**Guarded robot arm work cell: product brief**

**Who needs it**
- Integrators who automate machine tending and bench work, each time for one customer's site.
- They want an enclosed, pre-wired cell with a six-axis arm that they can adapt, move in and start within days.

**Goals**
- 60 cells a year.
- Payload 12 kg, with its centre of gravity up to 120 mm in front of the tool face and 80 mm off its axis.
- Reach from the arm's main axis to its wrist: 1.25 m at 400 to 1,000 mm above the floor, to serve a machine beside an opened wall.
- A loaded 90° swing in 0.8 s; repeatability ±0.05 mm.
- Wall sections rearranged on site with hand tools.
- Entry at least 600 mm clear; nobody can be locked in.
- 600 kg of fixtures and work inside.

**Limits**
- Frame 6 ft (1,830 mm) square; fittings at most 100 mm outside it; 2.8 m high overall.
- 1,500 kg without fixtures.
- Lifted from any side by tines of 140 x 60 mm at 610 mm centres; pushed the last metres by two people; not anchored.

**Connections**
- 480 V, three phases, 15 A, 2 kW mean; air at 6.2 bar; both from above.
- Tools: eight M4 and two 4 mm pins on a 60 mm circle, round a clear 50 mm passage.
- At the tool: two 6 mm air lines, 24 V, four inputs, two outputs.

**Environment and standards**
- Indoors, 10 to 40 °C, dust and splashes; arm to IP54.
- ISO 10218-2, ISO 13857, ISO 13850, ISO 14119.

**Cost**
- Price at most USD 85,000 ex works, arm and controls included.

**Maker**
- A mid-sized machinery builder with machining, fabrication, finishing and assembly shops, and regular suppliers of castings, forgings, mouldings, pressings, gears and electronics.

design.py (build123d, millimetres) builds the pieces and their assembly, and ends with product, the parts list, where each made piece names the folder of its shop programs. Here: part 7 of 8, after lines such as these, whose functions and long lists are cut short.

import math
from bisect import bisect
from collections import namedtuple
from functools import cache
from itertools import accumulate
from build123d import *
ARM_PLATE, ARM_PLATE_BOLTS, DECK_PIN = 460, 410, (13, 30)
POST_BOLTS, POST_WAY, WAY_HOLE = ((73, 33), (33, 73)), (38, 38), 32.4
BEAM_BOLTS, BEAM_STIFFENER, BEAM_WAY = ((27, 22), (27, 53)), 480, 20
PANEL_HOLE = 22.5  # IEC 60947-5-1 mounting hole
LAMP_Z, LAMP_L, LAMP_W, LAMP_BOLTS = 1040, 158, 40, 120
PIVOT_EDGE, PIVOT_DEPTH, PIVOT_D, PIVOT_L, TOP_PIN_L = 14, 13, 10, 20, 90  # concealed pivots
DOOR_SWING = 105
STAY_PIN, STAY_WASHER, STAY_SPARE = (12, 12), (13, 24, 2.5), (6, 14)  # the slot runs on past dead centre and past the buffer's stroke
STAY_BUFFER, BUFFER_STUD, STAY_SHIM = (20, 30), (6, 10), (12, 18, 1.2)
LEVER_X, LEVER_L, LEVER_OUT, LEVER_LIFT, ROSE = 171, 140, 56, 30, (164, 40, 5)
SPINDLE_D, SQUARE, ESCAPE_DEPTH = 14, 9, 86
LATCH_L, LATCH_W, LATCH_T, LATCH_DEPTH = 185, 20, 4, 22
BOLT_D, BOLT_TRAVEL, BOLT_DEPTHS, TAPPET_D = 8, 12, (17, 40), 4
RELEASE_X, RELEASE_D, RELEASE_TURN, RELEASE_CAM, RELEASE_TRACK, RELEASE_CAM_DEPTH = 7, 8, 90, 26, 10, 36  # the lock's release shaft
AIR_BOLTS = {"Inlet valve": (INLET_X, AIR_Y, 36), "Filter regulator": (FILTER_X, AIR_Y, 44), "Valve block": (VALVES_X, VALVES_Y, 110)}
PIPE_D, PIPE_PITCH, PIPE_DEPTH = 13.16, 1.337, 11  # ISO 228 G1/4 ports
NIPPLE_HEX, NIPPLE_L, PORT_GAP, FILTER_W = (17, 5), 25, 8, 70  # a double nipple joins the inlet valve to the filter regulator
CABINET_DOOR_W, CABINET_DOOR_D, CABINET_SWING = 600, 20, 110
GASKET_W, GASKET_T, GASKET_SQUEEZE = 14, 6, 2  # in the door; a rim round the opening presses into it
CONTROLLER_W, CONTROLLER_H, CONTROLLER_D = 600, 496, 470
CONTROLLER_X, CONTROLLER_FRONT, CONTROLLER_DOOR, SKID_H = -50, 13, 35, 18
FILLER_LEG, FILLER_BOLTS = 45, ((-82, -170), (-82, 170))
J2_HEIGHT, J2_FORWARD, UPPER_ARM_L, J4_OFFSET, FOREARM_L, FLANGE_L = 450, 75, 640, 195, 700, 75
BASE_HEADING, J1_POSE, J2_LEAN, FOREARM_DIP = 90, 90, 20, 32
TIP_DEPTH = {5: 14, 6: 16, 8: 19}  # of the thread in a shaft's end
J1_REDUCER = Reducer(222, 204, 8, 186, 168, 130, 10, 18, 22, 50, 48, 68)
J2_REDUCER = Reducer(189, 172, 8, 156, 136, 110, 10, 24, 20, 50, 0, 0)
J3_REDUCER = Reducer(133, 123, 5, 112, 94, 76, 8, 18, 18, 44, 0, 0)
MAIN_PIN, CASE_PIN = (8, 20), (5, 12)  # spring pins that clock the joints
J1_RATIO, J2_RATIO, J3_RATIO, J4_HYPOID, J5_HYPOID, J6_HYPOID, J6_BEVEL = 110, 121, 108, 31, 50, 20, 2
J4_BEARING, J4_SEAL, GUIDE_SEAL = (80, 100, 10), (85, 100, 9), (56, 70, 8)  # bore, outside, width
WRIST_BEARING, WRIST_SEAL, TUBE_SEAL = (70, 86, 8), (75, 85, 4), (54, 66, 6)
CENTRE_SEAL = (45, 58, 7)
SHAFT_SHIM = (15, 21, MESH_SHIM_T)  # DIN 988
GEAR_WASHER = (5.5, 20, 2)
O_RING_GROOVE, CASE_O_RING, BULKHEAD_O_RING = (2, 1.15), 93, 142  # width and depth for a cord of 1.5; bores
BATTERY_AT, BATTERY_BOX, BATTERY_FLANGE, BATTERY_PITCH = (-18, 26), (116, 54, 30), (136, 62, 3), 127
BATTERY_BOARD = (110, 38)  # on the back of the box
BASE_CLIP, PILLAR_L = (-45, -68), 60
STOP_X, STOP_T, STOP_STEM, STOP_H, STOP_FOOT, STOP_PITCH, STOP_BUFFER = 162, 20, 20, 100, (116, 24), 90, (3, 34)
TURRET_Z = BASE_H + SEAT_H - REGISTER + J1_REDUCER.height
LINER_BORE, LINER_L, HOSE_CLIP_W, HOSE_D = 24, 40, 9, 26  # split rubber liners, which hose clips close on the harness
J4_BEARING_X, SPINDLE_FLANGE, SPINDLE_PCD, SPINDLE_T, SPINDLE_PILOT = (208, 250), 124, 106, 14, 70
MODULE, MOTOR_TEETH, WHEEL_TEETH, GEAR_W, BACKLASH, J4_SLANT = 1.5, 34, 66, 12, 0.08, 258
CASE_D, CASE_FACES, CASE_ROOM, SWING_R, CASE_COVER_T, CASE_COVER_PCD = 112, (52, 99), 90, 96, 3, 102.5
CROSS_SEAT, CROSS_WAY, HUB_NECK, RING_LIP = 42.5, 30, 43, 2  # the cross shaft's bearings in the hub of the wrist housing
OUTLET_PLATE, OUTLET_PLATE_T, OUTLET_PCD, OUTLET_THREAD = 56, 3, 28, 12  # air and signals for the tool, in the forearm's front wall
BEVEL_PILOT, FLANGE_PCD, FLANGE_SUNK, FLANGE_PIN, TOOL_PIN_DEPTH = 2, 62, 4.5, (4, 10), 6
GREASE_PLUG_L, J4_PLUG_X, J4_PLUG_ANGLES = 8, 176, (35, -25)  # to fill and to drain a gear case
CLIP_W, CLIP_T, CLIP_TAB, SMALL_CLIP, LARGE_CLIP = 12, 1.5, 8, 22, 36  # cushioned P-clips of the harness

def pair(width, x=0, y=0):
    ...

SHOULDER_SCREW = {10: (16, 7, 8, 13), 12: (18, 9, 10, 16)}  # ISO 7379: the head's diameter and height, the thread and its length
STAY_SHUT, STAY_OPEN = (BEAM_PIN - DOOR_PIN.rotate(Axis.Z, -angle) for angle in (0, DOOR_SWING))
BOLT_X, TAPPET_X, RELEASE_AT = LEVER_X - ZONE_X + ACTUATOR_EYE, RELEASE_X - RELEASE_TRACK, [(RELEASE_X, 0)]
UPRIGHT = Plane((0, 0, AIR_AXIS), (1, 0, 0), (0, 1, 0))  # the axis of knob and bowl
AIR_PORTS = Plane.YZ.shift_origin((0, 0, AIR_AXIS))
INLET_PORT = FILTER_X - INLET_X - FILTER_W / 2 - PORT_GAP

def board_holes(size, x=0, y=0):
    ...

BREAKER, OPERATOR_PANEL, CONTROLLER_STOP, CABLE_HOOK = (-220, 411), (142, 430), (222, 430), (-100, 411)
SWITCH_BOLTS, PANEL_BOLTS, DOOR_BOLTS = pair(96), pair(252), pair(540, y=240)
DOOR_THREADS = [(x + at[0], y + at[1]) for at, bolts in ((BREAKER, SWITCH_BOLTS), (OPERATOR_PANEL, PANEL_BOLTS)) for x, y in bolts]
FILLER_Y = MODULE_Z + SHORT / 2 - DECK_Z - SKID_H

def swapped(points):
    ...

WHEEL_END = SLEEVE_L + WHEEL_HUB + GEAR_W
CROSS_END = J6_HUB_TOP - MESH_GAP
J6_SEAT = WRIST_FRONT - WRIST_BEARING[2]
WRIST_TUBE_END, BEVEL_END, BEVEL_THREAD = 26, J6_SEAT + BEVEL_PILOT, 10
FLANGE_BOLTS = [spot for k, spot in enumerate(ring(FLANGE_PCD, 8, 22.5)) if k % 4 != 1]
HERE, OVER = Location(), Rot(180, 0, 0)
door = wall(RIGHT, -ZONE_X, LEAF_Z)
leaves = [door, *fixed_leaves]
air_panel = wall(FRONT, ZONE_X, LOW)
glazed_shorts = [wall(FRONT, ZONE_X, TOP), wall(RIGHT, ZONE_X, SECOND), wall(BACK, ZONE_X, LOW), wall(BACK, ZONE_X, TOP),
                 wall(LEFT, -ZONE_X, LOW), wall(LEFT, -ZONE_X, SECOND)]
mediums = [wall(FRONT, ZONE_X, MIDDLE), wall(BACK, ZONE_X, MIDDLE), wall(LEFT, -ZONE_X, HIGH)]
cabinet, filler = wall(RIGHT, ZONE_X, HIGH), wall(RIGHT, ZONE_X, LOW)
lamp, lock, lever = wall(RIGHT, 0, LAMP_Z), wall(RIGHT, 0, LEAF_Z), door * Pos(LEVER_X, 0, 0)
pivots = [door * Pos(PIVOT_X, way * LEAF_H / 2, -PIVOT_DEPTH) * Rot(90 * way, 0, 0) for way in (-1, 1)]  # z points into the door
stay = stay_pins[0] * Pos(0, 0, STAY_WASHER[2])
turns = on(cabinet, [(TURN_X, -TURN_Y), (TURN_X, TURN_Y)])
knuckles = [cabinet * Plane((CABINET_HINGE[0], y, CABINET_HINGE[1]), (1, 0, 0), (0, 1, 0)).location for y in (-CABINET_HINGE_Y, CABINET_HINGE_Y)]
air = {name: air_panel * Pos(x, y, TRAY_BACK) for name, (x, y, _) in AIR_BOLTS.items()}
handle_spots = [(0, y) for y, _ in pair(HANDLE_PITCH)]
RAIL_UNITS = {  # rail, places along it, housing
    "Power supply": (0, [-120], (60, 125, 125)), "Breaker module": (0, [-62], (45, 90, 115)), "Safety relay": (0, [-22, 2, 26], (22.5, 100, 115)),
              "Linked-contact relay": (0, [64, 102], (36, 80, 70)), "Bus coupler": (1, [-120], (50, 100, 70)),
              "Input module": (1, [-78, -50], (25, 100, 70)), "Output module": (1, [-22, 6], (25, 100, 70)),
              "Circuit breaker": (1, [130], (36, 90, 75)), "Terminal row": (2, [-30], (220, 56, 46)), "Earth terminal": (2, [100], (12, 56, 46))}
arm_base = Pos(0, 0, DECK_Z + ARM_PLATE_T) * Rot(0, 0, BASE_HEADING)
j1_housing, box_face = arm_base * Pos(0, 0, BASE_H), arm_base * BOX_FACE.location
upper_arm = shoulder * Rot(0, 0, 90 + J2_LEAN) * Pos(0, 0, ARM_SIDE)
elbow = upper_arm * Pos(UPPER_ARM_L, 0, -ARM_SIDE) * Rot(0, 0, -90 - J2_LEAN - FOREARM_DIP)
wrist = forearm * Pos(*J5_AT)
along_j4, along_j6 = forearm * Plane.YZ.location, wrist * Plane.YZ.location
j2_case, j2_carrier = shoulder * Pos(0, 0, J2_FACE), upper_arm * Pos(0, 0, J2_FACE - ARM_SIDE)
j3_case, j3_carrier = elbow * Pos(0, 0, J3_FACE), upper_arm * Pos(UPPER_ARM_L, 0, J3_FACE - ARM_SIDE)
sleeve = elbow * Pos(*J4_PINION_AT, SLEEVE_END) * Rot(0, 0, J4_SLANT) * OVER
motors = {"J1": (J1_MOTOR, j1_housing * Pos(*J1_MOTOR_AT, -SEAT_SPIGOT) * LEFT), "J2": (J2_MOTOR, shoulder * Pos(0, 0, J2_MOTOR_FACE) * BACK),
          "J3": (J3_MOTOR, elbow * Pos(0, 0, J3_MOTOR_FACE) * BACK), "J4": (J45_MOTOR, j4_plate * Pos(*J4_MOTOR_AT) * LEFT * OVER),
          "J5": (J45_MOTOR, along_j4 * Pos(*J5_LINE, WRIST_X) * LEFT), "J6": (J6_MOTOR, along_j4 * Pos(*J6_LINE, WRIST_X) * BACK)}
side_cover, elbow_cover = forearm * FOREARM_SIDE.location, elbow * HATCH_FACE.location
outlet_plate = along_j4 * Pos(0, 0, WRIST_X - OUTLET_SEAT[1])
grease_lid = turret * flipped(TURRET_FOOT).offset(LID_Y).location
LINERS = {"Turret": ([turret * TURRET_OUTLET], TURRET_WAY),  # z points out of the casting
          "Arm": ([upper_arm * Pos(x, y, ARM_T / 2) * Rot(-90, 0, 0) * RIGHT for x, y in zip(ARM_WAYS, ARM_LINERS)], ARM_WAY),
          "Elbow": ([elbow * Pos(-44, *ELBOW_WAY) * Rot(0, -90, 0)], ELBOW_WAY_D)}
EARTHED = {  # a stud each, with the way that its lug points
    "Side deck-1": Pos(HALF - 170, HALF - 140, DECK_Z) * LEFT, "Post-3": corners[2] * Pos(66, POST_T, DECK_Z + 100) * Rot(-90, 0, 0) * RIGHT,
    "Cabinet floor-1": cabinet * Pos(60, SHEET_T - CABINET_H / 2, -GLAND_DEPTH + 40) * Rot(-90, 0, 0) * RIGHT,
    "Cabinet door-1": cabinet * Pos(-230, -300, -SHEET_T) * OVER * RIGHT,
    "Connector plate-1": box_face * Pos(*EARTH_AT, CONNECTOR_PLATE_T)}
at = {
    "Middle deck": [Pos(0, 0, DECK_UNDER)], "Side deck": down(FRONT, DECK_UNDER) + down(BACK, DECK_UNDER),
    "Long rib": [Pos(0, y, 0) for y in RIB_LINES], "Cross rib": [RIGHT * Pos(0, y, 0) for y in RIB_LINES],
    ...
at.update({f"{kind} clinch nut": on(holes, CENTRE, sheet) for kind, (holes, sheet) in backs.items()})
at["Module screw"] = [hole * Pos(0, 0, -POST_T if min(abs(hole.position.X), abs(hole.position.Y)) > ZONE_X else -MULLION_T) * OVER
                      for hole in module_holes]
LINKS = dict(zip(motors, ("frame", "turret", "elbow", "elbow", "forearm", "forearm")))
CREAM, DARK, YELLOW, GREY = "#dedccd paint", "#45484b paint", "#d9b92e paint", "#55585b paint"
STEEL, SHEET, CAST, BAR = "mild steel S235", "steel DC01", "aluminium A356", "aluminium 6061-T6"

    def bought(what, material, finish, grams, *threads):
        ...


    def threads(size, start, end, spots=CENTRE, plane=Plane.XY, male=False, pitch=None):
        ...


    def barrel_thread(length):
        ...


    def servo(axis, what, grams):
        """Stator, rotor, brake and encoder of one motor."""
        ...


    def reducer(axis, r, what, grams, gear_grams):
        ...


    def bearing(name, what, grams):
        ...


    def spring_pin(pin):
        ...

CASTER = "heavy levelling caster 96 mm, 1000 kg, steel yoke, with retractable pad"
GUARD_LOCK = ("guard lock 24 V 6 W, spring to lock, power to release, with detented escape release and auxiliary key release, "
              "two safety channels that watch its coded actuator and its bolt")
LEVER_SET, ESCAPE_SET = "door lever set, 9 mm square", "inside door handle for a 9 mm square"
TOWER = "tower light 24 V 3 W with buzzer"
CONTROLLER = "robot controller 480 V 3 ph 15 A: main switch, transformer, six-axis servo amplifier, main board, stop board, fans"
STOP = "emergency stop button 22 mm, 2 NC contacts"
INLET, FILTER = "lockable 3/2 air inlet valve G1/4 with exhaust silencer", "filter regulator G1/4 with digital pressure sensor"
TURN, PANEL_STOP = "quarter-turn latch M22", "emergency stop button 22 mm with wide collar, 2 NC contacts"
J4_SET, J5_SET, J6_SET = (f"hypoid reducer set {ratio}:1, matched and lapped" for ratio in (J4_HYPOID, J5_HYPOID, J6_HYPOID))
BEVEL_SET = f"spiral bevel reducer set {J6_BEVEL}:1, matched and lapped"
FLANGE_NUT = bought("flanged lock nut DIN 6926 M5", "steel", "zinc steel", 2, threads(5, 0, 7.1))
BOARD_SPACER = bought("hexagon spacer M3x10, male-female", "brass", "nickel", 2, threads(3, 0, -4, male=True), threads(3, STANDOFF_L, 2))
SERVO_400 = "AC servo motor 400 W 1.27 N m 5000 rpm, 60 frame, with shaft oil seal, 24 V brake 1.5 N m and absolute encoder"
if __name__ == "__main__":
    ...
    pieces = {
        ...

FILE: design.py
        "Caster body": bought(CASTER, "steel", CREAM, 3900), "Caster wheel": bought(CASTER, "PA6", "#2f3234 plastic", 650),
        "Levelling pad": bought(CASTER, "steel", CREAM, 350),
        "Pull handle": bought("bow handle, 114 centres, M8", "aluminium", "black paint", 120, threads(8, 0, 16, handle_spots)),
        **{name: bought(f"shoulder screw ISO 7379 {d}x{length} M{SHOULDER_SCREW[d][2]}, with thread lock", "steel", "blackened steel", grams,
                        threads(SHOULDER_SCREW[d][2], -length, -length - SHOULDER_SCREW[d][3], male=True))
           for name, (d, length), grams in (("Pivot screw", (PIVOT_D, PIVOT_L), 27), ("Stay screw", STAY_PIN, 36))},
        "Pivot pin": bought(f"clevis pin ISO 2341 A {PIVOT_D}x{TOP_PIN_L}", "steel", "zinc steel", 62),
        "Stay buffer": bought("polyurethane buffer {} x {}, 80 Shore A, 200 N/mm, with M6 stud".format(*STAY_BUFFER), "TPU", "black rubber", 16,
                              threads(BUFFER_STUD[0], 0, -BUFFER_STUD[1], male=True)),
        "Lever rose": bought(LEVER_SET, "zinc", "chrome", 230, barrel_thread(20)),
        "Lever": bought(LEVER_SET, "zinc", "black paint", 320, threads(5, 10 - ESCAPE_DEPTH, 26 - ESCAPE_DEPTH)),
        "Escape handle": bought(ESCAPE_SET, "zinc", "#c0281e paint", 380), "Escape release": bought(GUARD_LOCK, "zinc", "#c0281e paint", 170),
        "Guard lock": bought(GUARD_LOCK, "PBT", "black plastic", 480), "Lock bolt": bought(GUARD_LOCK, "stainless steel 420", "steel", 12),
        "Lock actuator": bought("coded actuator tongue of the guard lock, with padlock eye", "stainless steel 304", "steel", 70),
        "Lock lamp": bought("lock lamp 24 V 1 W", "PC", "#f0a52c plastic", 50, threads(4, 0, 8, swapped(pair(LAMP_BOLTS)))),
        "Emergency stop": bought(STOP, "PA6", "#f2c21a plastic", 45, barrel_thread(12)),
        "Emergency stop head": bought(STOP, "PA6", "#e5301f plastic", 15),
        **{f"{name} button": bought(f"{name.lower()} push button 22 mm, 24 V", "PA6", finish, 35, barrel_thread(12))
           for name, finish in (("Stop", "#e5501f plastic"), ("Reset", "#b9d3ee plastic"), ("Start", "#3c7a52 plastic"))},
        "Tower stem": bought(TOWER, "PC", "#e8e8e4 plastic", 120, barrel_thread(16)), "Buzzer": bought(TOWER, "PC", "black plastic", 50),
        **{f"{name} lamp": bought(TOWER, "PC", finish, 40)
           for name, finish in (("Green", "#5cc060 plastic"), ("Amber", "#f29a2a plastic"), ("Red", "#ee2b2b plastic"))},
        "Inlet valve": bought(INLET, "aluminium", "white paint", 250, threads(5, 0, 12, pair(AIR_BOLTS["Inlet valve"][2])),
                              threads(PIPE_D, INLET_PORT, INLET_PORT - PIPE_DEPTH, plane=AIR_PORTS, pitch=PIPE_PITCH)),
        "Inlet knob": bought(INLET, "PA6", "#e5401f plastic", 40),
        "Filter regulator": bought(FILTER, "aluminium", "white paint", 700, threads(5, 0, 12, pair(AIR_BOLTS["Filter regulator"][2])),
                                   threads(PIPE_D, -FILTER_W / 2, PIPE_DEPTH - FILTER_W / 2, plane=AIR_PORTS, pitch=PIPE_PITCH)),
        "Air nipple": bought("hexagon double nipple R1/4, with thread sealant", "brass", "nickel", 22,
                             *[threads(PIPE_D, way * NIPPLE_HEX[1] / 2, way * NIPPLE_L / 2, male=True, pitch=PIPE_PITCH) for way in (-1, 1)]),
        "Pressure sensor": bought(FILTER, "PBT", "#c8c8c8 plastic", 30),
        "Valve block": bought("valve block 24 V 4 W, four 5/3 open-centre valves, 6 mm ports", "aluminium", "#d2d2d0 paint", 900,
                              threads(5, 0, 12, pair(AIR_BOLTS["Valve block"][2]))),
        **{f"{name} bush": bought(f"snap-in cable bush for a hole of {hole}", "TPE", "black plastic", 3)
           for name, hole in (("Deck", PANEL_HOLE), ("Mullion", PANEL_HOLE), ("Post", WAY_HOLE), ("Beam", BEAM_WAY))},
        "Cabinet gasket": bought(f"self-adhesive closed-cell EPDM foam strip {GASKET_W} x {GASKET_T}", "foam", "black rubber", 35),
        "Grommet": bought("grommet 28 x 2", "rubber EPDM", "#c8c8c8 rubber", 4),
        "Cable gland": bought("cable gland M22x1.5", "PA6", "black plastic", 14, barrel_thread(12)),
        "Hinge pin": bought("screw-on pin leaf of a lift-off hinge, with stop lug", STEEL, GREY, 30),
        "Hinge socket": bought("weld-on socket of a lift-off hinge, with stop lug", STEEL, GREY, 12),
        "Mains inlet": bought("mains inlet 480 V 16 A, three poles and earth, M32", "PA6", "#c0281e plastic", 45,
                              threads(32, 0, -18, male=True, pitch=1.5)),
        "Air inlet": bought("bulkhead air inlet M32, G1/4 to 8 mm tube", "brass", "nickel", 190, threads(32, 0, -18, male=True, pitch=1.5)),
        "Cord grip": bought("cable gland M32x1.5 with cord grip, for 11 to 21 mm", "PA6", "black plastic", 28,
                            threads(32, 0, -15, male=True, pitch=1.5)),
        "Inlet nut": bought("lock nut M32x1.5", "PA6", "black plastic", 4, threads(32, 0, 7, pitch=1.5)),
        "Air fitting": bought("bulkhead fitting M22 for 6 mm tube", "brass", "nickel", 90, barrel_thread(12)),
        "Air outlet": bought("bulkhead push-in union M12x1 for 6 mm tube", "brass", "nickel", 22, threads(OUTLET_THREAD, 0, -16, male=True, pitch=1)),
        "Tool socket": bought("panel socket M12, push-pull, 8 poles, 24 V 2 A", "brass", "nickel", 18,
                              threads(OUTLET_THREAD, 0, -16, male=True, pitch=1)),
        "Outlet nut": bought("panel nut M12x1", "brass", "nickel", 3, threads(OUTLET_THREAD, 0, 4, pitch=1)),
        "Wheel key": bought("parallel key DIN 6885 B 5x5x12", "steel", "steel", 2.4),
        "Quarter-turn housing": bought(TURN, "zinc", "black paint", 40, barrel_thread(20)),
        "Quarter-turn insert": bought(TURN, "zinc", "black paint", 30, threads(6, 0.2 - LATCH_DEPTH - LATCH_T, 8 - LATCH_DEPTH)),
        "Lamp board spacer": BOARD_SPACER, "Battery board spacer": BOARD_SPACER,
        "DIN rail": bought("mounting rail EN 60715 35 x 7.5", "steel", "zinc steel", 120),
        "Wire duct": bought("slotted wire duct 40 x 60", "PVC", "#9a9da0 plastic", 170),
        "Power supply": bought("power supply 480 V to 24 V 10 A 240 W, rail clip", "aluminium", "aluminium", 900),
        "Breaker module": bought("electronic breaker 24 V, four channels of 2 A, rail clip", "PA6", "#8f9498 plastic", 200),
        "Circuit breaker": bought("miniature circuit breaker, two poles, 480 V 2 A, rail clip", "PA6", "#d8d8d4 plastic", 250),
        "Safety relay": bought("safety relay 24 V 2 W, two channels, rail clip", "PA6", "#f2c21a plastic", 180),
        "Linked-contact relay": bought("linked-contact relay 24 V, rail clip", "PA6", "#c0281e plastic", 250),
        "Bus coupler": bought("industrial Ethernet coupler 24 V 3 W, rail clip", "PC", "#b8bcc0 plastic", 150),
        "Input module": bought("module of 16 inputs 24 V, rail clip", "PC", "#b8bcc0 plastic", 80),
        "Output module": bought("module of 16 outputs 24 V 0.5 A, rail clip", "PC", "#b8bcc0 plastic", 80),
        "Terminal row": bought("row of 42 spring terminals 2.5 mm2, rail clip", "PA6", "#8f9498 plastic", 350),
        "Earth terminal": bought("earth terminal 6 mm2, rail clip", "PA6", "#7fb83a plastic", 30),
        "Controller": bought(CONTROLLER, "steel", "#3f4245 paint", 111000,
                             threads(5, CONTROLLER_W / 2, CONTROLLER_W / 2 - 10, [(y + FILLER_Y, z + CONTROLLER_FRONT) for z, y in FILLER_BOLTS],
                                     Plane.YZ), threads(6, -CONTROLLER_DOOR, -CONTROLLER_DOOR - 14, DOOR_BOLTS)),
        "Controller door": bought(CONTROLLER, "steel", "white paint", 8000, threads(22, 0, -20, [CONTROLLER_STOP], pitch=1.5),
                                  threads(4, 0, -12, DOOR_THREADS)),
        "Main switch": bought(CONTROLLER, "PA6", "#55585b plastic", 400), "Operator panel": bought(CONTROLLER, "steel", "#8c8e8e paint", 500),
        "Controller emergency stop": bought(PANEL_STOP, "PA6", "#f2c21a plastic", 30, barrel_thread(15)),
        "Controller stop head": bought(PANEL_STOP, "PA6", "#e5301f plastic", 15),
        "Teach pendant": bought("teach pendant 24 V with emergency stop and enabling switch", "PC-ABS", "#55585b plastic", 1100),
        "Power connector": bought("rectangular connector 24 B, hood and bulkhead housing, earth and 42 poles: "
                                  "4 of 70 A, 6 of 40 A, 20 of 16 A, 12 of 10 A", "aluminium", "#8f9498 paint", 900),
        "Encoder connector": bought("keyed circular connector, 37 poles, shielded, plug and socket", "zinc", "nickel", 140, barrel_thread(12)),
        "Battery box": bought("panel-mount battery box 6 V with outside cap and four alkaline C cells", "ABS", "black plastic", 360,
                              threads(3, -BATTERY_BOX[2], 5 - BATTERY_BOX[2], board_holes(BATTERY_BOARD))),
        **servo("J1", "AC servo motor 1.5 kW 4.9 N m 5000 rpm, 100 frame, with shaft oil seal, 24 V brake 8 N m and absolute encoder", 5600),
        **servo("J2", "AC servo motor 2.5 kW 8 N m 5000 rpm, 130 frame, with shaft oil seal, 24 V brake 12 N m and absolute encoder", 10500),
        **servo("J3", "AC servo motor 1 kW 3.2 N m 5000 rpm, 80 frame, with shaft oil seal, 24 V brake 4 N m and absolute encoder", 3300),
        **servo("J4", SERVO_400, 1600), **servo("J5", SERVO_400, 1600),
        **servo("J6", "AC servo motor 150 W 0.48 N m 6000 rpm, 40 frame, with shaft oil seal, 24 V brake 0.5 N m and absolute encoder", 750),
        **reducer("J1", J1_REDUCER, f"hollow cycloidal reducer size 50, {J1_RATIO}:1, 490 N m, with main bearings and lip seal", 14600, 190),
        **reducer("J2", J2_REDUCER, f"cycloidal reducer size 80, {J2_RATIO}:1, 784 N m, with main bearings and lip seal", 9300, 290),
        **reducer("J3", J3_REDUCER, f"cycloidal reducer size 25, {J3_RATIO}:1, 245 N m, with main bearings and lip seal", 3800, 130),
        **{f"{axis} O-ring": {"bought": f"ORING {motor.pilot + 2}x2"} for axis, (motor, _) in motors.items()},
        "Bulkhead O-ring": {"bought": f"ORING {BULKHEAD_O_RING}x1.5"}, "Gear case O-ring": {"bought": f"ORING {CASE_O_RING}x1.5"},
        "Ring pin": spring_pin(CASE_PIN), "Spindle pin": spring_pin(CASE_PIN), "Flange pin": spring_pin(FLANGE_PIN),
        "Shaft shim": bought("shim ring DIN 988 {}x{}x{}, chosen and lapped to fit".format(*SHAFT_SHIM), "steel", "steel", 1.3),
        "Stay shim": bought("shim ring DIN 988 {}x{}x{}".format(*STAY_SHIM), "steel", "steel", 1.3),
        **{f"{name} clip": bought(f"cushioned P-clip DIN 3016, {SMALL_CLIP} x {CLIP_W}", "steel", "black rubber", 8)
           for name in ("Riser", "Forearm")},
        "Forearm clip nut": FLANGE_NUT,
        **{f"{name} liner": bought(f"split rubber sleeve {LINER_BORE} x {way} x {LINER_L}", "rubber EPDM", "black rubber", 18)
           for name, (_, way) in LINERS.items()},
        **{f"{name} hose clip": bought(f"worm-drive hose clip DIN 3017, 25 to 40 x {HOSE_CLIP_W}", "stainless steel 304", "steel", 16)
           for name in LINERS},
        "Base clip": bought(f"cushioned P-clip DIN 3016, {LARGE_CLIP} x {CLIP_W}", "steel", "black rubber", 15),
        "Clip pillar": bought(f"hexagon spacer M6x{PILLAR_L}, male-female", "steel", "zinc steel", 40, threads(6, 0, -10, male=True),
                              threads(6, PILLAR_L, PILLAR_L - 12)),
        "Base pin": spring_pin(MAIN_PIN), "Carrier pin": spring_pin(MAIN_PIN), "Case pin": spring_pin(CASE_PIN), "Deck pin": spring_pin(DECK_PIN),
        "J4 hypoid pinion": bought(J4_SET, "steel", "steel", 150, threads(5, WHEEL_END - 0.2, WHEEL_END - 14)),
        "J4 hypoid ring": bought(J4_SET, "steel", "steel", 850),
        "J5 hypoid pinion": bought(J5_SET, "steel", "steel", 450), "J5 hypoid ring": bought(J5_SET, "steel", "steel", 250),
        "J6 hypoid pinion": bought(J6_SET, "steel", "steel", 240), "J6 hypoid ring": bought(J6_SET, "steel", "steel", 175),
        "J6 bevel pinion": bought(BEVEL_SET, "steel", "steel", 110, threads(5, CROSS_END, CROSS_END - TIP_DEPTH[5])),
        "J6 bevel ring": bought(BEVEL_SET, "steel", "steel", 580, threads(4, BEVEL_END, BEVEL_END - BEVEL_THREAD, FLANGE_BOLTS)),
        **bearing("Cross shaft bearing", "angular contact ball bearing 7202 B, 15 x 35 x 11, matched back to back with light preload", 45),
        **bearing("Wrist pinion bearing", "angular contact ball bearing 7902, 15 x 28 x 7", 15),
        **bearing("J4 pinion bearing", "tapered roller bearing 30202, 15 x 35 x 11.75", 55),
        **bearing("J5 pinion bearing", "tapered roller bearing 30203, 17 x 40 x 13.25", 80),
        **bearing("J5 thrust bearing", "tapered roller bearing 32005, 25 x 47 x 15", 115),
        **bearing("J4 bearing", "angular contact ball bearing 7816, 80 x 100 x 10, matched back to back with light preload", 150),
        **bearing("Crossed roller bearing", "crossed roller bearing 70 x 86 x 8", 100),
        **{name: bought("radial lip seal {} x {} x {}".format(*size), "rubber NBR", "black rubber", grams)
           for name, size, grams in (("J4 lip seal", J4_SEAL, 25), ("Guide tube seal", GUIDE_SEAL, 15), ("Wrist lip seal", WRIST_SEAL, 8),
                                     ("Wrist tube seal", TUBE_SEAL, 10), ("Centre seal", CENTRE_SEAL, 10))},
        **{name: bought("wide washer {} x {} x {}".format(*GEAR_WASHER), "steel", "blackened steel", 5)
           for name in ("Gear washer", "J6 ring washer")},
        "Stop buffer": bought(f"square buffer sleeve {STOP_T} x {STOP_STEM}, wall {STOP_BUFFER[0]}", "rubber NBR", "black rubber", 12),
        **{f"{name} plug": bought("pipe plug DIN 906 M8x1", "steel", "zinc steel", 2, threads(8, 0, -GREASE_PLUG_L, male=True, pitch=1))
           for name in ("Grease inlet", "Grease outlet", "J4 grease", "Wrist grease")},
    }

    def every(*names):
        return [f"{name}-{k + 1}" for name in names for k in range(len(at[name]))]

    def share(k, of, *names):
        """The k-th of some equal shares of the copies of each piece."""
        return [copy for name in names for copy in every(name)[k * len(at[name]) // of:(k + 1) * len(at[name]) // of]]

    def place_of(copy):
        name, _, number = copy.rpartition("-")
        return at[name][int(number) - 1]

    def point(place, *xyz):
        return [round(v, 3) for v in (place * Pos(*xyz)).position]

    def toward(place, *xyz):
        return [round(v, 6) for v in (place * Pos(*xyz)).position - place.position]

    def motor(axis):
        return every(f"{axis} motor", f"{axis} brake", f"{axis} encoder")

    def earthing(host):
        return share(list(EARTHED).index(host), len(EARTHED), "Earth stud", "Earth lug", "Earth nut")

    LEAF_FITTINGS = ("Leaf rail", "Leaf gusset", "Sign plate", "Leaf stud", "Lower pane", "Upper pane", "Leaf nut", "Band clinch nut",
                     "Band screw, thread lock")
    PINION_RINGS = {"J5": every("J5 pinion bearing inner", "J5 thrust bearing inner"), "J6": every("Wrist pinion bearing inner")}  # front, rear
    bodies = {
        "frame": ["Middle deck-1"], **{f"wheel {k + 1}": [copy] for k, copy in enumerate(every("Caster wheel"))},
        "door": every("Door leaf", "Door band", "Pivot block", "Stay lug", "Stay shim", "Lever rose", "Rose nut")
        + share(0, 2, "Stay washer", "Stay screw") + share(0, 4, *LEAF_FITTINGS), "stay": every("Door stay", "Buffer plate", "Stay buffer"),
        "lever": every("Lever", "Door latch", "Lock actuator", "Actuator screw, thread lock", "Escape handle", "Escape screw"),
        "escape release": every("Escape release"), "lock bolt": every("Lock bolt"),
        "inlet knob": every("Inlet knob"), "cabinet door": every("Cabinet door", "Hinge socket", "Quarter-turn housing", "Quarter-turn nut")
        + every("Cabinet gasket") + earthing("Cabinet door-1"),
        **{f"quarter-turn {k + 1}": share(k, 2, "Quarter-turn insert", "Cabinet cam", "Cam screw") for k in range(2)},
        **{f"{axis} rotor": every(f"{axis} rotor", f"{axis} input gear", f"{axis} draw bolt") for axis in ("J1", "J2", "J3")},
        "turret": every("Turret", "J1 reducer case", "J1 case screw", "J2 reducer case", "J2 case screw", "J2 motor screw", "J2 O-ring",
                        "J2 motor cover", "J2 cover screw", "Turret liner", "Turret hose clip", "Grease lid", "Centre seal") + motor("J2")
        + ["Case pin-1", "Case pin-2", "Grease inlet plug-2", "Grease outlet plug-1"],
        "upper arm": every("Upper arm", "Core plug", "J2 reducer carrier", "J3 reducer carrier", "J2 carrier screw", "J3 carrier screw",
                           "Shoulder cap", "Elbow cap", "Cap screw", "Arm liner", "Arm hose clip", "Shoulder ring", "Elbow ring")
        + every("Carrier pin")[1:] + every("Grease outlet plug")[1:],
        "elbow": every("Elbow housing", "J3 reducer case", "J3 case screw", "J3 motor screw", "J3 O-ring", "J3 motor cover", "J3 cover screw",
                       "J4 gear plate", "J4 plate screw", "J4 motor screw", "J4 O-ring", "Pinion sleeve", "Elbow liner", "J4 pinion bearing outer",
                       "J4 gear cover", "J4 cover screw", "J4 bearing outer", "J4 lip seal", "Bulkhead", "Bulkhead O-ring", "Guide tube seal",
                       "Bulkhead screw", "Rear cover", "Rear cover screw", "J4 grease plug", "Outer spacer", "Nose retainer", "Nose screw",
                       "Riser clip", "Riser clip screw", "Elbow hose clip", "Elbow cover", "Elbow cover screw")
        + ["Case pin-3", "Grease inlet plug-3"] + motor("J3") + motor("J4"),
        "J4 rotor": every("J4 rotor", "J4 motor gear") + share(1, 2, "Gear washer", "Gear screw, thread lock"),
        "J4 pinion": every("J4 hypoid pinion", "J4 pinion bearing inner", "J4 pinion spacer", "Wheel key", "J4 spur wheel") + ["Shaft shim-1"]
        + share(0, 2, "Gear washer", "Gear screw, thread lock"),
        "forearm": every("Forearm", "J4 spindle", "Spindle screw", "Spindle spacer", "J4 bearing inner", "Guide tube", "J4 hypoid ring",
                         "J4 ring screw", "Wrist arm", "Wrist arm screw", "Wrist dowel", "Wrist grease plug", "J5 motor screw", "J6 motor screw",
                         "J5 O-ring", "J6 O-ring", "Wrist pinion bearing outer", "J5 thrust bearing outer", "Pinion shim", "Gear case cover",
                         "Gear case O-ring", "Gear case screw", "J5 pinion bearing outer", "Front shim", "J4 ring shim", "Spindle pin",
                         "Forearm cover", "Forearm cover screw", "Forearm clip", "Forearm clip screw", "Forearm clip nut", "J5 cartridge",
                         "J6 cartridge", "J5 preload nut", "J6 preload nut", "Outlet plate", "Air outlet", "Tool socket", "Outlet nut")
        + motor("J5") + motor("J6")
        + share(0, 2, "Crossed roller bearing outer", "Wrist retainer", "Wrist lip seal", "Retainer screw"),
        # The wrist's pinions run in bearings of their own, and slide on the keyed shafts of their motors
        "J5 rotor": every("J5 rotor", "J5 hypoid pinion") + PINION_RINGS["J5"], "J6 rotor": every("J6 rotor", "J6 hypoid pinion")
        + PINION_RINGS["J6"],
        "wrist": every("Wrist housing", "J5 hypoid ring", "J5 ring screw", "Ring pin", "Cross shaft bearing outer", "Wrist tube seal", "Seal track")
        + ["Crossed roller bearing inner-1", "Cross shim-1", "Wrist ring shim-1"]
        + share(1, 2, "Crossed roller bearing outer", "Wrist retainer", "Wrist lip seal", "Retainer screw"),
        "cross shaft": every("J6 bevel pinion", "J6 hypoid ring", "J6 ring washer", "J6 ring screw, thread lock", "Cross shaft bearing inner")
              + every("Shaft shim")[1:],
        "flange": every("Tool flange", "Flange screw", "Flange pin", "J6 bevel ring", "Wrist tube")
              + ["Crossed roller bearing inner-2", "Wrist ring shim-2"],
    }

    def hinge(name, on_body, moves, place, axis=(0, 0, 1), **more):
        return {"name": name, "type": "hinge", "on": on_body, "moves": moves, "at": point(place, 0, 0, 0), "axis": toward(place, *axis), **more}

    # Axis 5 has its whole range with a bare flange, and less with the tool line through the wrist
    J3_POSE = -J2_LEAN - FOREARM_DIP
    joints = [
        hinge("J1", "frame", "turret", arm_base * Pos(0, 0, TURRET_Z), range=[-170 - J1_POSE, 170 - J1_POSE]),
        hinge("J2", "turret", "upper arm", j2_case, (0, 0, -1), range=[-90 + J2_LEAN, 145 + J2_LEAN]),
        hinge("J3", "upper arm", "elbow", j3_case, range=[-85 - J3_POSE, 205 - J3_POSE]),
        hinge("J4", "elbow", "forearm", along_j4 * Pos(0, 0, J4_BEARING_X[1]), range=[-120, 120]),
        hinge("J5", "forearm", "wrist", wrist * Pos(0, 0, CASE_FACES[0]), range=[-180, 180]),
        hinge("J6", "wrist", "flange", along_j6 * Pos(0, 0, J6_SEAT), range=[-450, 450]),
        *[hinge(f"{axis} rotor", link, f"{axis} rotor", motors[axis][1]) for axis, link in LINKS.items()],
        hinge("J4 pinion", "elbow", "J4 pinion", sleeve), hinge("cross shaft", "wrist", "cross shaft", wrist * Pos(0, 0, CROSS_SEAT)),
        # The lever lifts only once the bolt is drawn: by the lock's solenoid, or at any time by its release
        {"name": "lock bolt", "type": "slide", "on": "frame", "moves": "lock bolt", "at": point(lock, BOLT_X, 0, 6 - BOLT_DEPTHS[1]),
         "axis": toward(lock, 0, 0, -1), "range": [0, BOLT_TRAVEL]},
        hinge("escape release", "frame", "escape release", lock * Pos(RELEASE_X, 0, -RELEASE_CAM_DEPTH), range=[0, RELEASE_TURN],
              holds_by=["Escape release-1", "Guard lock-1"]),
        hinge("lever", "door", "lever", lever, range=[0, LEVER_LIFT], holds_by="hand", after={"escape release": RELEASE_TURN}),
        hinge("door", "frame", "door", pivots[0], (0, 0, -1), range=[0, DOOR_SWING], after={"escape release": RELEASE_TURN, "lever": LEVER_LIFT}),
        hinge("stay", "door", "stay", stay),
        hinge("cabinet door", "frame", "cabinet door", knuckles[0], (0, 0, -1), range=[0, CABINET_SWING], lifts_off=True,
              after={"quarter-turn 1": 90, "quarter-turn 2": 90}),
        # The lock's release, the quarter-turns and the inlet knob have their end stops and their friction inside the bought unit
        *[hinge(f"quarter-turn {k + 1}", "cabinet door", f"quarter-turn {k + 1}", place, range=[0, 90],
                holds_by=[f"Cabinet cam-{k + 1}", "Cabinet body-1"]) for k, place in enumerate(turns)],
        hinge("inlet knob", "frame", "inlet knob", air["Inlet valve"] * UPRIGHT.location, range=[0, 90], holds_by=["Inlet knob-1", "Inlet valve-1"]),
        *[hinge(f"wheel {k + 1}", "frame", f"wheel {k + 1}", place) for k, place in enumerate(at["Caster wheel"])],
    ]

    def geared(follows, drive, ratio, follower, driver):
        return {"follows": follows, "drive": drive, "ratio": ratio, "between": [f"{follower}-1", f"{driver}-1"], "unit": True}

    couples = [
        geared("J1 rotor", "J1", J1_RATIO, "J1 input gear", "J1 reducer case"),
        geared("J2 rotor", "J2", -J2_RATIO, "J2 input gear", "J2 reducer carrier"),
        geared("J3 rotor", "J3", -J3_RATIO, "J3 input gear", "J3 reducer carrier"),
        geared("J4 pinion", "J4", J4_HYPOID, "J4 hypoid pinion", "J4 hypoid ring"),
        {"follows": "J4 rotor", "drive": "J4 pinion", "ratio": -WHEEL_TEETH / MOTOR_TEETH, "between": ["J4 motor gear-1", "J4 spur wheel-1"]},
        geared("J5 rotor", "J5", J5_HYPOID, "J5 hypoid pinion", "J5 hypoid ring"),
        geared("cross shaft", "J6", J6_BEVEL, "J6 bevel pinion", "J6 bevel ring"),
        # The J6 motor turns the cross shaft against the forearm, so it also makes up for each turn of axis 5
        geared("J6 rotor", "cross shaft", J6_HYPOID, "J6 hypoid pinion", "J6 hypoid ring"),
    ]

    def drive(axis, rated, peak, speed, **more):
        return {"joint": axis, "by": [f"{axis} motor-1", f"{axis} rotor-1"], "rated": rated, "peak": peak, "speed": speed, "brake": True, **more}

    def joined(how, to, copies):
        return [[copy, to, how] for copy in copies]

    leaf_names = every("Door leaf", "Fixed leaf")
    mullion_names = every("Control mullion", "Mullion")
    CLINCHED = {"Short": "Short frame", "Medium": "Medium frame", "Leaf": "Fixed leaf", "Cradle": "Cabinet cradle", "Filler": "Controller filler",
                "Cabinet": "Cabinet body"}
    PINNED = ("Turret-1", "Turret-1", "Elbow housing-1", "J1 housing-1", "Upper arm-1", "Upper arm-1")
    BUSHED = ("Side deck-2", "Caster plate-4", "Top beam-2", "Post plate-6", "Post plate-7", "Post plate-11", "Beam plate-5", "Beam plate-7")
    # All screws of the arm go in with sealing thread lock. The faces round the grease of a gear case that have no O-ring take flange sealant.
    joins = [
        # MIG welds; nuts and earth studs are resistance-welded. In the base all plates that meet are welded; one seam each is listed
        *joined("weld", "Middle deck-1", every("Side deck", "Long rib", "Cross rib", "Middle skirt")),
        *[[f"End skirt-{k}", f"Side deck-{k}", "weld"] for k in (1, 2)], ["Well floor-1", "Long rib-2", "weld"],
        *[[plate, f"End skirt-{k}", "weld"] for plate, k in zip(every("Caster plate"), (2, 1, 1, 2))],
        *[join for k in range(4) for join in joined("weld", f"Post-{k + 1}", share(k, 4, "Post plate", "Post nut"))
          + joined("weld", f"Top beam-{k + 1}", share(k, 4, "Beam plate", "Beam nut"))
          + joined("weld", mullion_names[k], share(k, 4, "Mullion plate")) + joined("weld", leaf_names[k], share(k, 4, "Leaf rail", "Leaf gusset"))],
        *[[earthing(host)[0], host, "weld"] for host in EARTHED], *joined("weld", "Door leaf-1", every("Pivot block", "Stay lug")),
        ["Stay block-1", "Top beam-2", "weld"], ["Buffer plate-1", "Door stay-1", "weld"], ["Stay lug-1", "Leaf gusset-1", "weld"],
        *joined("weld", "Cabinet body-1", every("Cabinet top", "Cabinet floor")), *joined("weld", "Cabinet door-1", every("Hinge socket")),

        # Clinch studs, foam tape, bushes and clips
        *[join for k in range(4) for join in joined("press", leaf_names[k], share(k, 4, "Leaf stud", "Band clinch nut"))
          + joined("glue", leaf_names[k], share(k, 4, "Sign plate"))],
        *[join for kind in ("Short", "Medium") for k, frame in enumerate(every(f"{kind} frame"))
          for join in joined("press", frame, share(k, len(at[f"{kind} frame"]), f"{kind} stud"))],
        *[join for kind, host in CLINCHED.items() for k, sheet in enumerate(every(host))
          for join in joined("press", sheet, share(k, len(at[host]), f"{kind} clinch nut"))],
        *joined("press", "Cabinet body-1", every("Hinge clinch nut", "Plate spacer")),
        *joined("press", "Control mullion-1", every("Lock stud")), ["Pivot pin-1", "Top beam-2", "glue"],  # retaining compound
        ["Cabinet gasket-1", "Cabinet door-1", "glue"],
        *joined("glue", "Control mullion-1", every("Door bumper")), *joined("snap", "Air tray-1", every("Grommet")),
        ["Teach pendant-1", "Pendant holder-1", "rests"],
        *[[bush, plate, "snap"] for bush, plate in zip(every("Deck bush", "Mullion bush", "Post bush", "Beam bush"), BUSHED)],
        *[join for name, (row, _, _) in RAIL_UNITS.items() for join in joined("clamp", f"DIN rail-{row + 1}", every(name))],
        # Press fits of the arm; tubes, lid, seal track, cartridges, outlet plate, buffer and liners are bonded
        *joined("press", "Arm plate-1", every("Foot dowel")), *joined("press", "Upper arm-1", every("Core plug")),
        ["Stop buffer-1", "Stop post-1", "glue"], ["Centre tube-1", "J1 housing-1", "glue"], ["Grease lid-1", "Turret-1", "glue"],
        ["Centre seal-1", "Grease lid-1", "press"], ["Base pin-1", "J1 housing-1", "press"], *joined("press", "Arm plate-1", every("Deck pin")),
        *[[pin, casting, "press"] for pin, casting in zip(every("Case pin", "Carrier pin"), PINNED)],
        *[[clip, liner, "clamp"] for name in LINERS for clip, liner in zip(every(f"{name} hose clip"), every(f"{name} liner"))],
        *joined("press", "Wrist arm-1", every("Wrist dowel")), *joined("press", "Wrist housing-1", every("Ring pin")),
        ["J4 lip seal-1", "Nose retainer-1", "press"], ["Spindle pin-1", "J4 spindle-1", "press"], ["Seal track-1", "Wrist housing-1", "glue"],
        *joined("press", "Tool flange-1", every("Flange pin")),
        *joined("press", "Pinion sleeve-1", every("J4 gear plate", "J4 pinion bearing outer")),
        ["Guide tube-1", "J4 spindle-1", "press"], ["Guide tube seal-1", "Bulkhead-1", "press"], ["Wrist tube-1", "J6 bevel ring-1", "glue"],
        ["Wrist tube seal-1", "Wrist housing-1", "press"], *joined("glue", "Wrist arm-1", every("J5 cartridge", "J6 cartridge")),
        ["Outlet plate-1", "Forearm-1", "glue"],
        *[[f"Wrist lip seal-{k}", f"Wrist retainer-{k}", "press"] for k in (1, 2)],
        *[join for axis, rings in PINION_RINGS.items() for join in joined("press", f"{axis} hypoid pinion-1", rings)],
        ["Turret liner-1", "Turret-1", "glue"], *joined("glue", "Upper arm-1", every("Arm liner")), ["Elbow liner-1", "Elbow housing-1", "glue"],
    ]

    # ------------------------------------------------------------ Order of assembly
    OUT, IN, ABOVE, BELOW = (0, 0, 1), (0, 0, -1), (0, 1, 0), (0, -1, 0)

    def put(copies, way=OUT, travel=60):
        """Steps for copies that come in along `way` in their own coordinates; those that come alike share a step."""
        steps = {}
        for copy in copies if isinstance(copies, list) else every(copies):
            steps.setdefault(tuple(v + 0.0 for v in toward(place_of(copy), *way)), []).append(copy)
        return [{"put": names, "from": list(direction), "travel": travel} for direction, names in steps.items()]

    def led(copies, *moves, place=None):
        """One step a copy, by moves from its place outward: in its own coordinates, or in those of a place."""
        return [{"put": [copy], "path": [toward(place or place_of(copy), *move) for move in moves]}
                for copy in (copies if isinstance(copies, list) else every(copies))]

    def sideways(name, lift, about, reach):
        """Screws that are brought in from the side, toward an axis, and then down their own."""
        steps = []
        for copy in every(name):
            x, y, _ = (about.inverse() * place_of(copy)).position
            steps.append({"put": [copy], "path": [toward(place_of(copy), 0, 0, lift), toward(about, *Vector(x, y).normalized() * reach)]})
        return steps

    def from_inside(name, lift):
        """Screws in the hollow of a post, beam or mullion."""
        steps = []
        for copy in every(name):
            x, y, _ = place_of(copy).position
            ways = [[-math.copysign(200, x), 0, 0], [0, -math.copysign(200, y), 0]]
            steps.append({"put": [copy], "path": [toward(place_of(copy), 0, 0, lift), *(ways if abs(x) > abs(y) else ways[::-1])]})
        return steps

    def clinch(kind, k):
        """Clinch nuts go in through the open back of a pan."""
        nuts = share(k, len(at[CLINCHED[kind]]), f"{kind} clinch nut")
        pan_at = at[CLINCHED[kind]][k]
        sides = {way: [nut for nut in nuts if way * (pan_at.inverse() * place_of(nut)).position.X > 0] for way in (-1, 1)}
        return [{"put": side, "path": [toward(pan_at, 0, 0, 8), toward(pan_at, -40 * way, 0, 0), toward(pan_at, 0, 0, -40)]}
                for way, side in sides.items()]

    def fasten(*names):
        return [step for name in names for step in put(name)]

    def first(copies):
        return [{"put": copies}]

    def group(name, steps, place, way=OUT, travel=100):
        """Built aside, then brought in as one."""
        return [{"group": name, "steps": steps}, {"put": [f"@{name}"], "from": toward(place, *way), "travel": travel}]

    def races(name, k, way, travel):
        return put([f"{name} outer-{k}", f"{name} inner-{k}"], way, travel)

    def fit_earth(host, travel=20):
        return [step for copy in earthing(host) for step in put([copy], OUT, travel)]

    def post_steps(k):
        nuts = [{"put": [nut], "path": [toward(place_of(nut), 0, 0, 12), [0, 0, 100]]} for nut in share(k, 4, "Post nut")]
        foot, lower, upper, cap = ([plate] for plate in share(k, 4, "Post plate"))
        return put(lower, IN, 680) + put(foot, IN, 20) + put(upper, OUT, 680) + nuts + put(cap, OUT, 20) + (fit_earth("Post-3", 150)
                if k == 2 else [])

    def fit_motor(axis, travel):
        """An input gear is bolted to its motor's shaft on the bench, and goes in with it."""
        unit = motor(axis) + every(f"{axis} rotor")
        way_in = {"from": toward(motors[axis][1], *IN), "travel": travel}
        steps = ([{"group": f"{axis} motor", "steps": first(unit) + fasten(f"{axis} input gear", f"{axis} draw bolt")},
                  {"put": [f"@{axis} motor"], **way_in}]
                 if f"{axis} input gear" in at else [{"put": unit, **way_in}])
        return put(f"{axis} O-ring", IN, travel) + steps + fasten(f"{axis} motor screw")

    def fit_reducer(axis):
        return put([f"Case pin-{axis[1]}"]) + put(every(f"{axis} reducer case", f"{axis} reducer carrier"), OUT, 80) + fasten(f"{axis} case screw")

    def leaf_steps(k):
        own = lambda *names: share(k, 4, *names)
        inserts = clinch("Leaf", k - 1) if k else led("Pivot block", (40, 0, 0), (0, 0, -70), place=door)
        return (first([leaf_names[k]]) + inserts + put(own("Band clinch nut")) + put(own("Leaf rail"), IN) + put(own("Leaf gusset"), IN)
                + ([] if k else put("Stay lug", ABOVE)) + put(own("Leaf stud"), IN, 20)
                + [{"put": own("Sign plate"), "path": [toward(leaves[k], 0, 0, -20), toward(leaves[k], 0, -100, 0), toward(leaves[k], 0, 0, -50)]}]
                + put(own("Lower pane", "Upper pane"), IN) + put(own("Leaf nut")) + put([every("Door band", "Band")[k]])
                + put(own("Band screw, thread lock")))

    def module_steps(kind, k):
        own = lambda name: share(k, len(at[f"{kind} frame"]), f"{kind} {name}")
        panes = every(f"{kind} pane")
        infill, nuts = ([panes[k]], share(k, len(panes), f"{kind} nut")) if k < len(panes) else (every("Air tray"), every("Tray nut"))
        return first(own("frame")) + clinch(kind, k) + put(own("stud"), IN, 20) + put(infill, IN, 110) + put(nuts)

    def wrist_pinion_steps(axis, shim):
        """The pinion is set in its cartridge on the bench, and goes in with it."""
        steps = first(every(f"{axis} hypoid pinion"))
        for inner, way in zip(PINION_RINGS[axis], (OUT, IN)):
            steps += put([inner.replace("inner", "outer"), inner], way, 70)
        unit = (first(every(f"{axis} cartridge")) + put(shim, IN, 130) + group(f"{axis} pinion", steps, along_j4, IN, 180)
                + put(f"{axis} preload nut", IN, 20))
        return group(f"{axis} cartridge", unit, along_j4, IN, 180) + fit_motor(axis, 40)

    j6_steps = (first(["Wrist housing-1"]) + put("Seal track") + put("Cross shim") + races("Cross shaft bearing", 1, OUT, 30)
                + races("Cross shaft bearing", 2, OUT, 20)
                + [{"group": "cross shaft", "steps": first(["J6 bevel pinion-1"]) + put(["Shaft shim-2"])},
                   {"put": ["@cross shaft"], "path": [toward(wrist, 0, 0, -58), toward(wrist, 100, 0, 0)]}] + put("Wrist tube seal", IN)
                + group("bevel ring", first(["J6 bevel ring-1"]) + put("Wrist tube", IN) + put(["Wrist ring shim-2"]), along_j6, OUT, 130)
                + races("Crossed roller bearing", 2, OUT, 20) + put(["Wrist retainer-2"]) + put(share(1, 2, "Retainer screw"))
                + put(["Wrist lip seal-2"]) + fasten("Tool flange", "Flange pin", "Flange screw"))
    wrist_steps = (first(["Wrist arm-1"]) + fasten("Wrist dowel") + races("Crossed roller bearing", 1, IN, 20) + put(["Wrist retainer-1"])
                   + put(share(0, 2, "Retainer screw")) + put(["Wrist lip seal-1"]) + group("axis 6", j6_steps, wrist, IN, 40)
                   + put(["Wrist ring shim-1"]) + fasten("J5 hypoid ring", "J5 ring screw", "Ring pin")
                   + wrist_pinion_steps("J5", "Front shim") + wrist_pinion_steps("J6", "Pinion shim") + put(["Shaft shim-3"])
                   + fasten("J6 hypoid ring", "J6 ring washer", "J6 ring screw, thread lock")
                   + fasten("Gear case O-ring", "Gear case cover", "Gear case screw", "Wrist grease plug"))
    j4_unit_steps = (first(["J4 gear plate-1"]) + put("Pinion sleeve", IN) + races("J4 pinion bearing", 1, IN, 30) + put(["Shaft shim-1"], IN, 30)
                     + put("J4 hypoid pinion", IN, 70) + put("J4 pinion spacer") + races("J4 pinion bearing", 2, OUT, 30)
                     + put("Wheel key", (1, 0, 0), 20) + fit_motor("J4", 40)
                     + fasten("J4 spur wheel", "J4 motor gear", "Gear washer", "Gear screw, thread lock"))
    outlet_steps = first(["Outlet plate-1"]) + fasten("Air outlet", "Tool socket", "Outlet nut")
    forearm_steps = (first(["Forearm-1"]) + group("spindle", first(["J4 spindle-1"]) + put("Spindle pin"), along_j4, IN) + fasten("Spindle screw")
                     + put("Guide tube", IN) + group("outlets", outlet_steps, outlet_plate, OUT, 40))
    side_cover_steps = first(["Forearm cover-1"]) + fasten("Forearm clip", "Forearm clip screw", "Forearm clip nut")
    elbow_steps = (first(["Elbow housing-1"]) + fasten("Elbow liner", "Elbow hose clip") + fit_reducer("J3") + fit_motor("J3", 180)
                   + put("J3 motor cover", IN, 100) + put("J3 cover screw", OUT, 110) + put(["Grease inlet plug-3"])
                   + races("J4 bearing", 1, OUT, 70) + fasten("Outer spacer", "Spindle spacer")
                   + races("J4 bearing", 2, OUT, 30) + fasten("Nose retainer", "Nose screw", "J4 lip seal")
                   + group("forearm", forearm_steps, along_j4, OUT, 140) + put("J4 ring shim", IN, 100)
                   + put("J4 hypoid ring", IN, 100) + put("J4 ring screw", OUT, 110) + group("J4 unit", j4_unit_steps, elbow, IN, 140)
                   + fasten("J4 plate screw", "Elbow cover", "Elbow cover screw")
                   + put("J4 gear cover", IN) + fasten("J4 cover screw") + put("Bulkhead O-ring", IN) + put("Bulkhead", IN)
                   + fasten("Bulkhead screw") + put("Guide tube seal", IN) + fasten("Riser clip", "Riser clip screw") + put("Rear cover", IN)
                   + fasten("Rear cover screw", "J4 grease plug") + group("wrist", wrist_steps, along_j4, OUT, 140)
                   + [step for k, way in enumerate((-1, 1)) for step in led(share(k, 2, "Wrist arm screw"), (0, 0, 24), (0, 60 * way, 0))]
                   + group("forearm cover", side_cover_steps, side_cover, OUT, 40) + fasten("Forearm cover screw"))
    housing_steps = first(["J1 housing-1"]) + put("Centre tube") + put(["Carrier pin-1"]) + put(["Grease inlet plug-1"])
    turret_steps = (first(["Turret-1"]) + put("Turret liner", OUT, 130) + put("Turret hose clip", OUT, 100)
                    + group("lid", first(["Grease lid-1"]) + put("Centre seal"), grease_lid, IN, 40) + fit_reducer("J1")
                    + group("J1 housing", housing_steps, j1_housing, IN) + fasten("J1 carrier screw") + fit_motor("J1", 80)
                    + fasten("Clip pillar", "Harness hanger", "Hanger screw", "Base clip", "Base clip screw")
                    + fit_reducer("J2") + fit_motor("J2", 180) + put("J2 motor cover", IN, 110)
                    + put("J2 cover screw", OUT, 120) + put(["Grease inlet plug-2"]) + put(["Grease outlet plug-1"], OUT, 20))
    connector_steps = (first(["Connector plate-1"]) + fit_earth("Connector plate-1")
                       + fasten("Power connector", "Power connector screw", "Encoder connector", "Air fitting", "Connector nut", "Battery box")
                       + fasten("Battery screw", "Battery board spacer", "Battery board", "Battery board screw"))
    upper_arm_steps = (first(["Upper arm-1"]) + put("Core plug", IN) + put(every("Carrier pin")[1:])
                       + fasten("Arm liner", "Arm hose clip", "Shoulder ring", "Elbow ring") + put(every("Grease outlet plug")[1:]))
    # The harness is drawn in, plugged and clamped before the covers and the connector plate go on
    # The arm is built on an open stand, since the hanger reaches below its foot
    arm_steps = (first(["Arm base-1"]) + group("turret", turret_steps, arm_base, OUT, 360) + put("Base pin", OUT, 35)
                 + sideways("J1 housing screw", 42, arm_base, 200) + fasten("Stop post", "Stop buffer", "Stop screw")
                 + group("upper arm", upper_arm_steps, upper_arm) + put("J2 carrier screw", OUT, 90)
                 + group("elbow", elbow_steps, elbow, IN, 20) + put("J3 carrier screw", OUT, 90) + fasten("Shoulder cap", "Elbow cap", "Cap screw")
                 + group("connector plate", connector_steps, box_face) + fasten("Connector plate screw"))

    rail_steps = [step for name in RAIL_UNITS for copy in every(name) for step in put([copy], (1, 0, 0), 340)]
    plate_steps = (first(["Back plate-1"]) + fasten("DIN rail", "Wire duct", "Rail screw") + rail_steps
                   + fasten("Lamp board spacer", "Lamp board", "Lamp board screw"))
    cabinet_door_steps = (first(["Cabinet door-1"]) + fit_earth("Cabinet door-1") + put("Hinge socket", (-1, 0, 0)) + put("Cabinet gasket", IN)
                          + put(every("Quarter-turn housing", "Quarter-turn insert")) + fasten("Quarter-turn nut") + put("Cabinet cam", IN)
                          + fasten("Cam screw"))
    cabinet_steps = (first(["Cabinet body-1"]) + fasten("Cabinet clinch nut", "Hinge clinch nut") + put("Plate spacer", IN)
                     + put("Cabinet top", ABOVE) + group("cabinet floor", first(["Cabinet floor-1"]) + fit_earth("Cabinet floor-1"), cabinet, BELOW)
                     + put("Cabinet cradle", (1, 0, 0)) + put("Cradle clinch nut") + fasten("Cradle screw", "Cable gland", "Gland nut")
                     + group("back plate", plate_steps, cabinet, OUT, 260) + fasten("Back plate screw")
                     + [{"group": "cabinet door", "steps": cabinet_door_steps},
                        {"put": ["@cabinet door"], "path": [toward(cabinet, -14, 0, 0), toward(cabinet, 0, 0, 60)]}]
                     + led("Hinge pin", (0, 0, -22), (-30, 0, 0)) + fasten("Hinge screw"))
    service_steps = (first(every("Filter regulator", "Pressure sensor")) + put("Air nipple", IN, 20)
                     + put(every("Inlet valve", "Inlet knob"), (-1, 0, 0), 20))
    air_steps = (module_steps("Short", len(glazed_shorts)) + put("Grommet") + group("service unit", service_steps, air_panel, OUT, 110)
                 + put("Valve block", OUT, 110) + fasten("Air screw"))
    into_door = ((-70, 0, 0), (0, -110, 0), (0, 0, -150))
    lever_steps = (put("Rose nut", OUT, 150)
                   + [{"group": "latch", "steps": first(["Door latch-1"]) + fasten("Lock actuator", "Actuator screw, thread lock")},
                      {"put": ["@latch"], "path": [toward(lever, *move) for move in into_door],
                       "aside": {"Lock bolt-1": toward(lock, 0, 0, -BOLT_TRAVEL)}}]
                   + put(every("Lever rose", "Lever"), OUT, 100) + put("Escape handle", IN, 120) + fasten("Escape screw"))
    base_steps = (first(["Middle deck-1"]) + put("Side deck", (1, 0, 0)) + put("Long rib", IN, 150) + put("Cross rib", IN, 150)
                  + put("Well floor", IN)
                  + put("Middle skirt", BELOW, 80) + put("End skirt", BELOW, 480) + put("Caster plate", IN, 140) + fit_earth("Side deck-1"))

    def welded(name, copies, steps):
        return [step for k, copy in enumerate(copies) for step in group(f"{name} {k + 1}", first([copy]) + steps(k), place_of(copy), *WAYS_IN[name])]

    WAYS_IN = {"post": (OUT, 100), "beam": (OUT, 100), "mullion": (BELOW, 100)}
    order = [
        *group("base", base_steps, HERE),
        *[{"put": share(k, 4, "Caster body", "Caster wheel", "Levelling pad"), "from": [0, 0, -1], "travel": 140} for k in range(4)],
        *fasten("Caster screw", "Arm plate", "Deck pin", "Arm plate screw", "Foot dowel"),
        *fasten("Cable cover", "Cable cover screw", "Deck bush"),
        *welded("post", every("Post"), post_steps),
        *from_inside("Post screw", 25), *fasten("Pull handle", "Pendant holder"), *put("Holder screw", OUT, 120),
        *put(every("Handle screw", "Holder nut"), OUT, 200),
        *fasten("Mains inlet", "Air inlet"), *led("Cord grip", (0, 0, 25), (150, 150, 0)), *led("Inlet nut", (0, 0, 55), (150, -150, 0)),
        *welded("beam", every("Top beam"), lambda k: put(share(k, 4, "Beam plate", "Beam nut"), ABOVE, 90) + put("Stay block", IN) * (k == 1)),
        *from_inside("Beam screw", 25),
        *welded("mullion", mullion_names, lambda k: put(share(k, 4, "Mullion plate"), ABOVE, 90)), *from_inside("Mullion screw", 25),
        *put(every("Mullion bush", "Post bush", "Beam bush"), OUT, 20),
        *put("Lock stud", IN, 20), *fasten("Lock lamp", "Lock lamp screw"), *put(every("Guard lock", "Lock bolt", "Escape release"), IN, 150),
        *fasten("Lock nut"), *put("Door bumper", IN),
        *put(every("Emergency stop", "Emergency stop head")), *fasten("Stop button", "Reset button", "Start button", "Button nut"),
        *put(every("Tower stem", "Green lamp", "Amber lamp", "Red lamp", "Buzzer")), *led("Tower nut", (0, 0, 20), (0, -100, 0)),
        *group("arm", arm_steps, arm_base, OUT, 2250), *sideways("Foot screw", 45, arm_base, 200),
        *put(every("Controller", "Controller door", "Main switch", "Operator panel"), OUT, 600),
        *put(every("Controller emergency stop", "Controller stop head")),
        *fasten("Controller door screw", "Panel screw"), *led("Skid screw", (0, 0, 60), (-150, 0, 0)),
        *group("filler", first(["Controller filler-1"]) + put("Filler clinch nut"), filler), *fasten("Filler screw, thread lock"),
        *group("cabinet", cabinet_steps, cabinet, OUT, 300), *group("air panel", air_steps, air_panel, OUT, 120),
        *[step for k, place in enumerate(glazed_shorts) for step in group(f"short window {k + 1}", module_steps("Short", k), place)],
        *[step for k, place in enumerate(mediums) for step in group(f"medium window {k + 1}", module_steps("Medium", k), place)],
        *[step for k in (1, 2, 3) for step in group(f"leaf {k}", leaf_steps(k), leaves[k])], *fasten("Module screw"),
        *put("Thrust washer"), *group("door", leaf_steps(0), door),
        *led("Pivot screw", (0, 115, 0), (40, 0, 0), (0, 0, -150), place=door), *put("Pivot pin", OUT, 100),
        {"group": "stay", "steps": first(["Door stay-1"]) + fasten("Buffer plate", "Stay buffer", "Stay shim")},
        {"put": ["@stay"], "path": [toward(stay, 0, 0, -60), toward(stay, 0, 150, 0)]},
        *put("Stay washer", ABOVE, 120), *led("Stay screw", (0, 0, 40), (0, -200, 0)),
        *lever_steps, *put("Teach pendant", ABOVE, 80),
    ]

    product = {
        "name": "Movable guarded work cell with a six-axis industrial robot arm",
        "yearly": 60,
        "pieces": pieces, "bodies": bodies, "joins": joins, "joints": joints, "couples": couples, "order": order,
        "loops": [{"between": ["stay", "frame"], "type": "slot", "at": point(stay, *STAY_SHUT), "axis": [0, 0, 1],
                   "along": toward(stay, 1, 0, 0)}],
        "followers": [{"joint": "lock bolt", "between": ["Lock bolt-1", "Escape release-1"], "toward": -1}],
        "stops": [{"joint": "door", "at": 0, "between": ["Door leaf-1", "Door bumper-1"]},
                  {"joint": "door", "at": DOOR_SWING, "between": ["Stay buffer-1", "Stay block-1"]},
                  *[{"joint": "lever", "at": angle, "between": ["Lever-1", "Lever rose-1"]} for angle in (0, LEVER_LIFT)],
                  {"joint": "cabinet door", "at": 0, "between": ["Cabinet door-1", "Cabinet body-1"]},
                  {"joint": "cabinet door", "at": CABINET_SWING, "between": ["Hinge socket-1", "Hinge pin-1"]}],
        "drives": [drive("J1", 430, 1200, 260), drive("J2", 780, 1900, 240), drive("J3", 245, 610, 260), drive("J4", 55, 160, 430),
                   drive("J5", 48, 140, 450), drive("J6", 14, 40, 720, **{"with": "J5"})],
        "tools": [{"on": "Tool flange-1", "at": point(along_j6, 0, 0, FLANGE_L), "payload_kg": 12}],
        "carries": [{"on": ["Middle deck-1", "Side deck-2"], "newtons": 5900}],  # 600 kg of fixtures and work
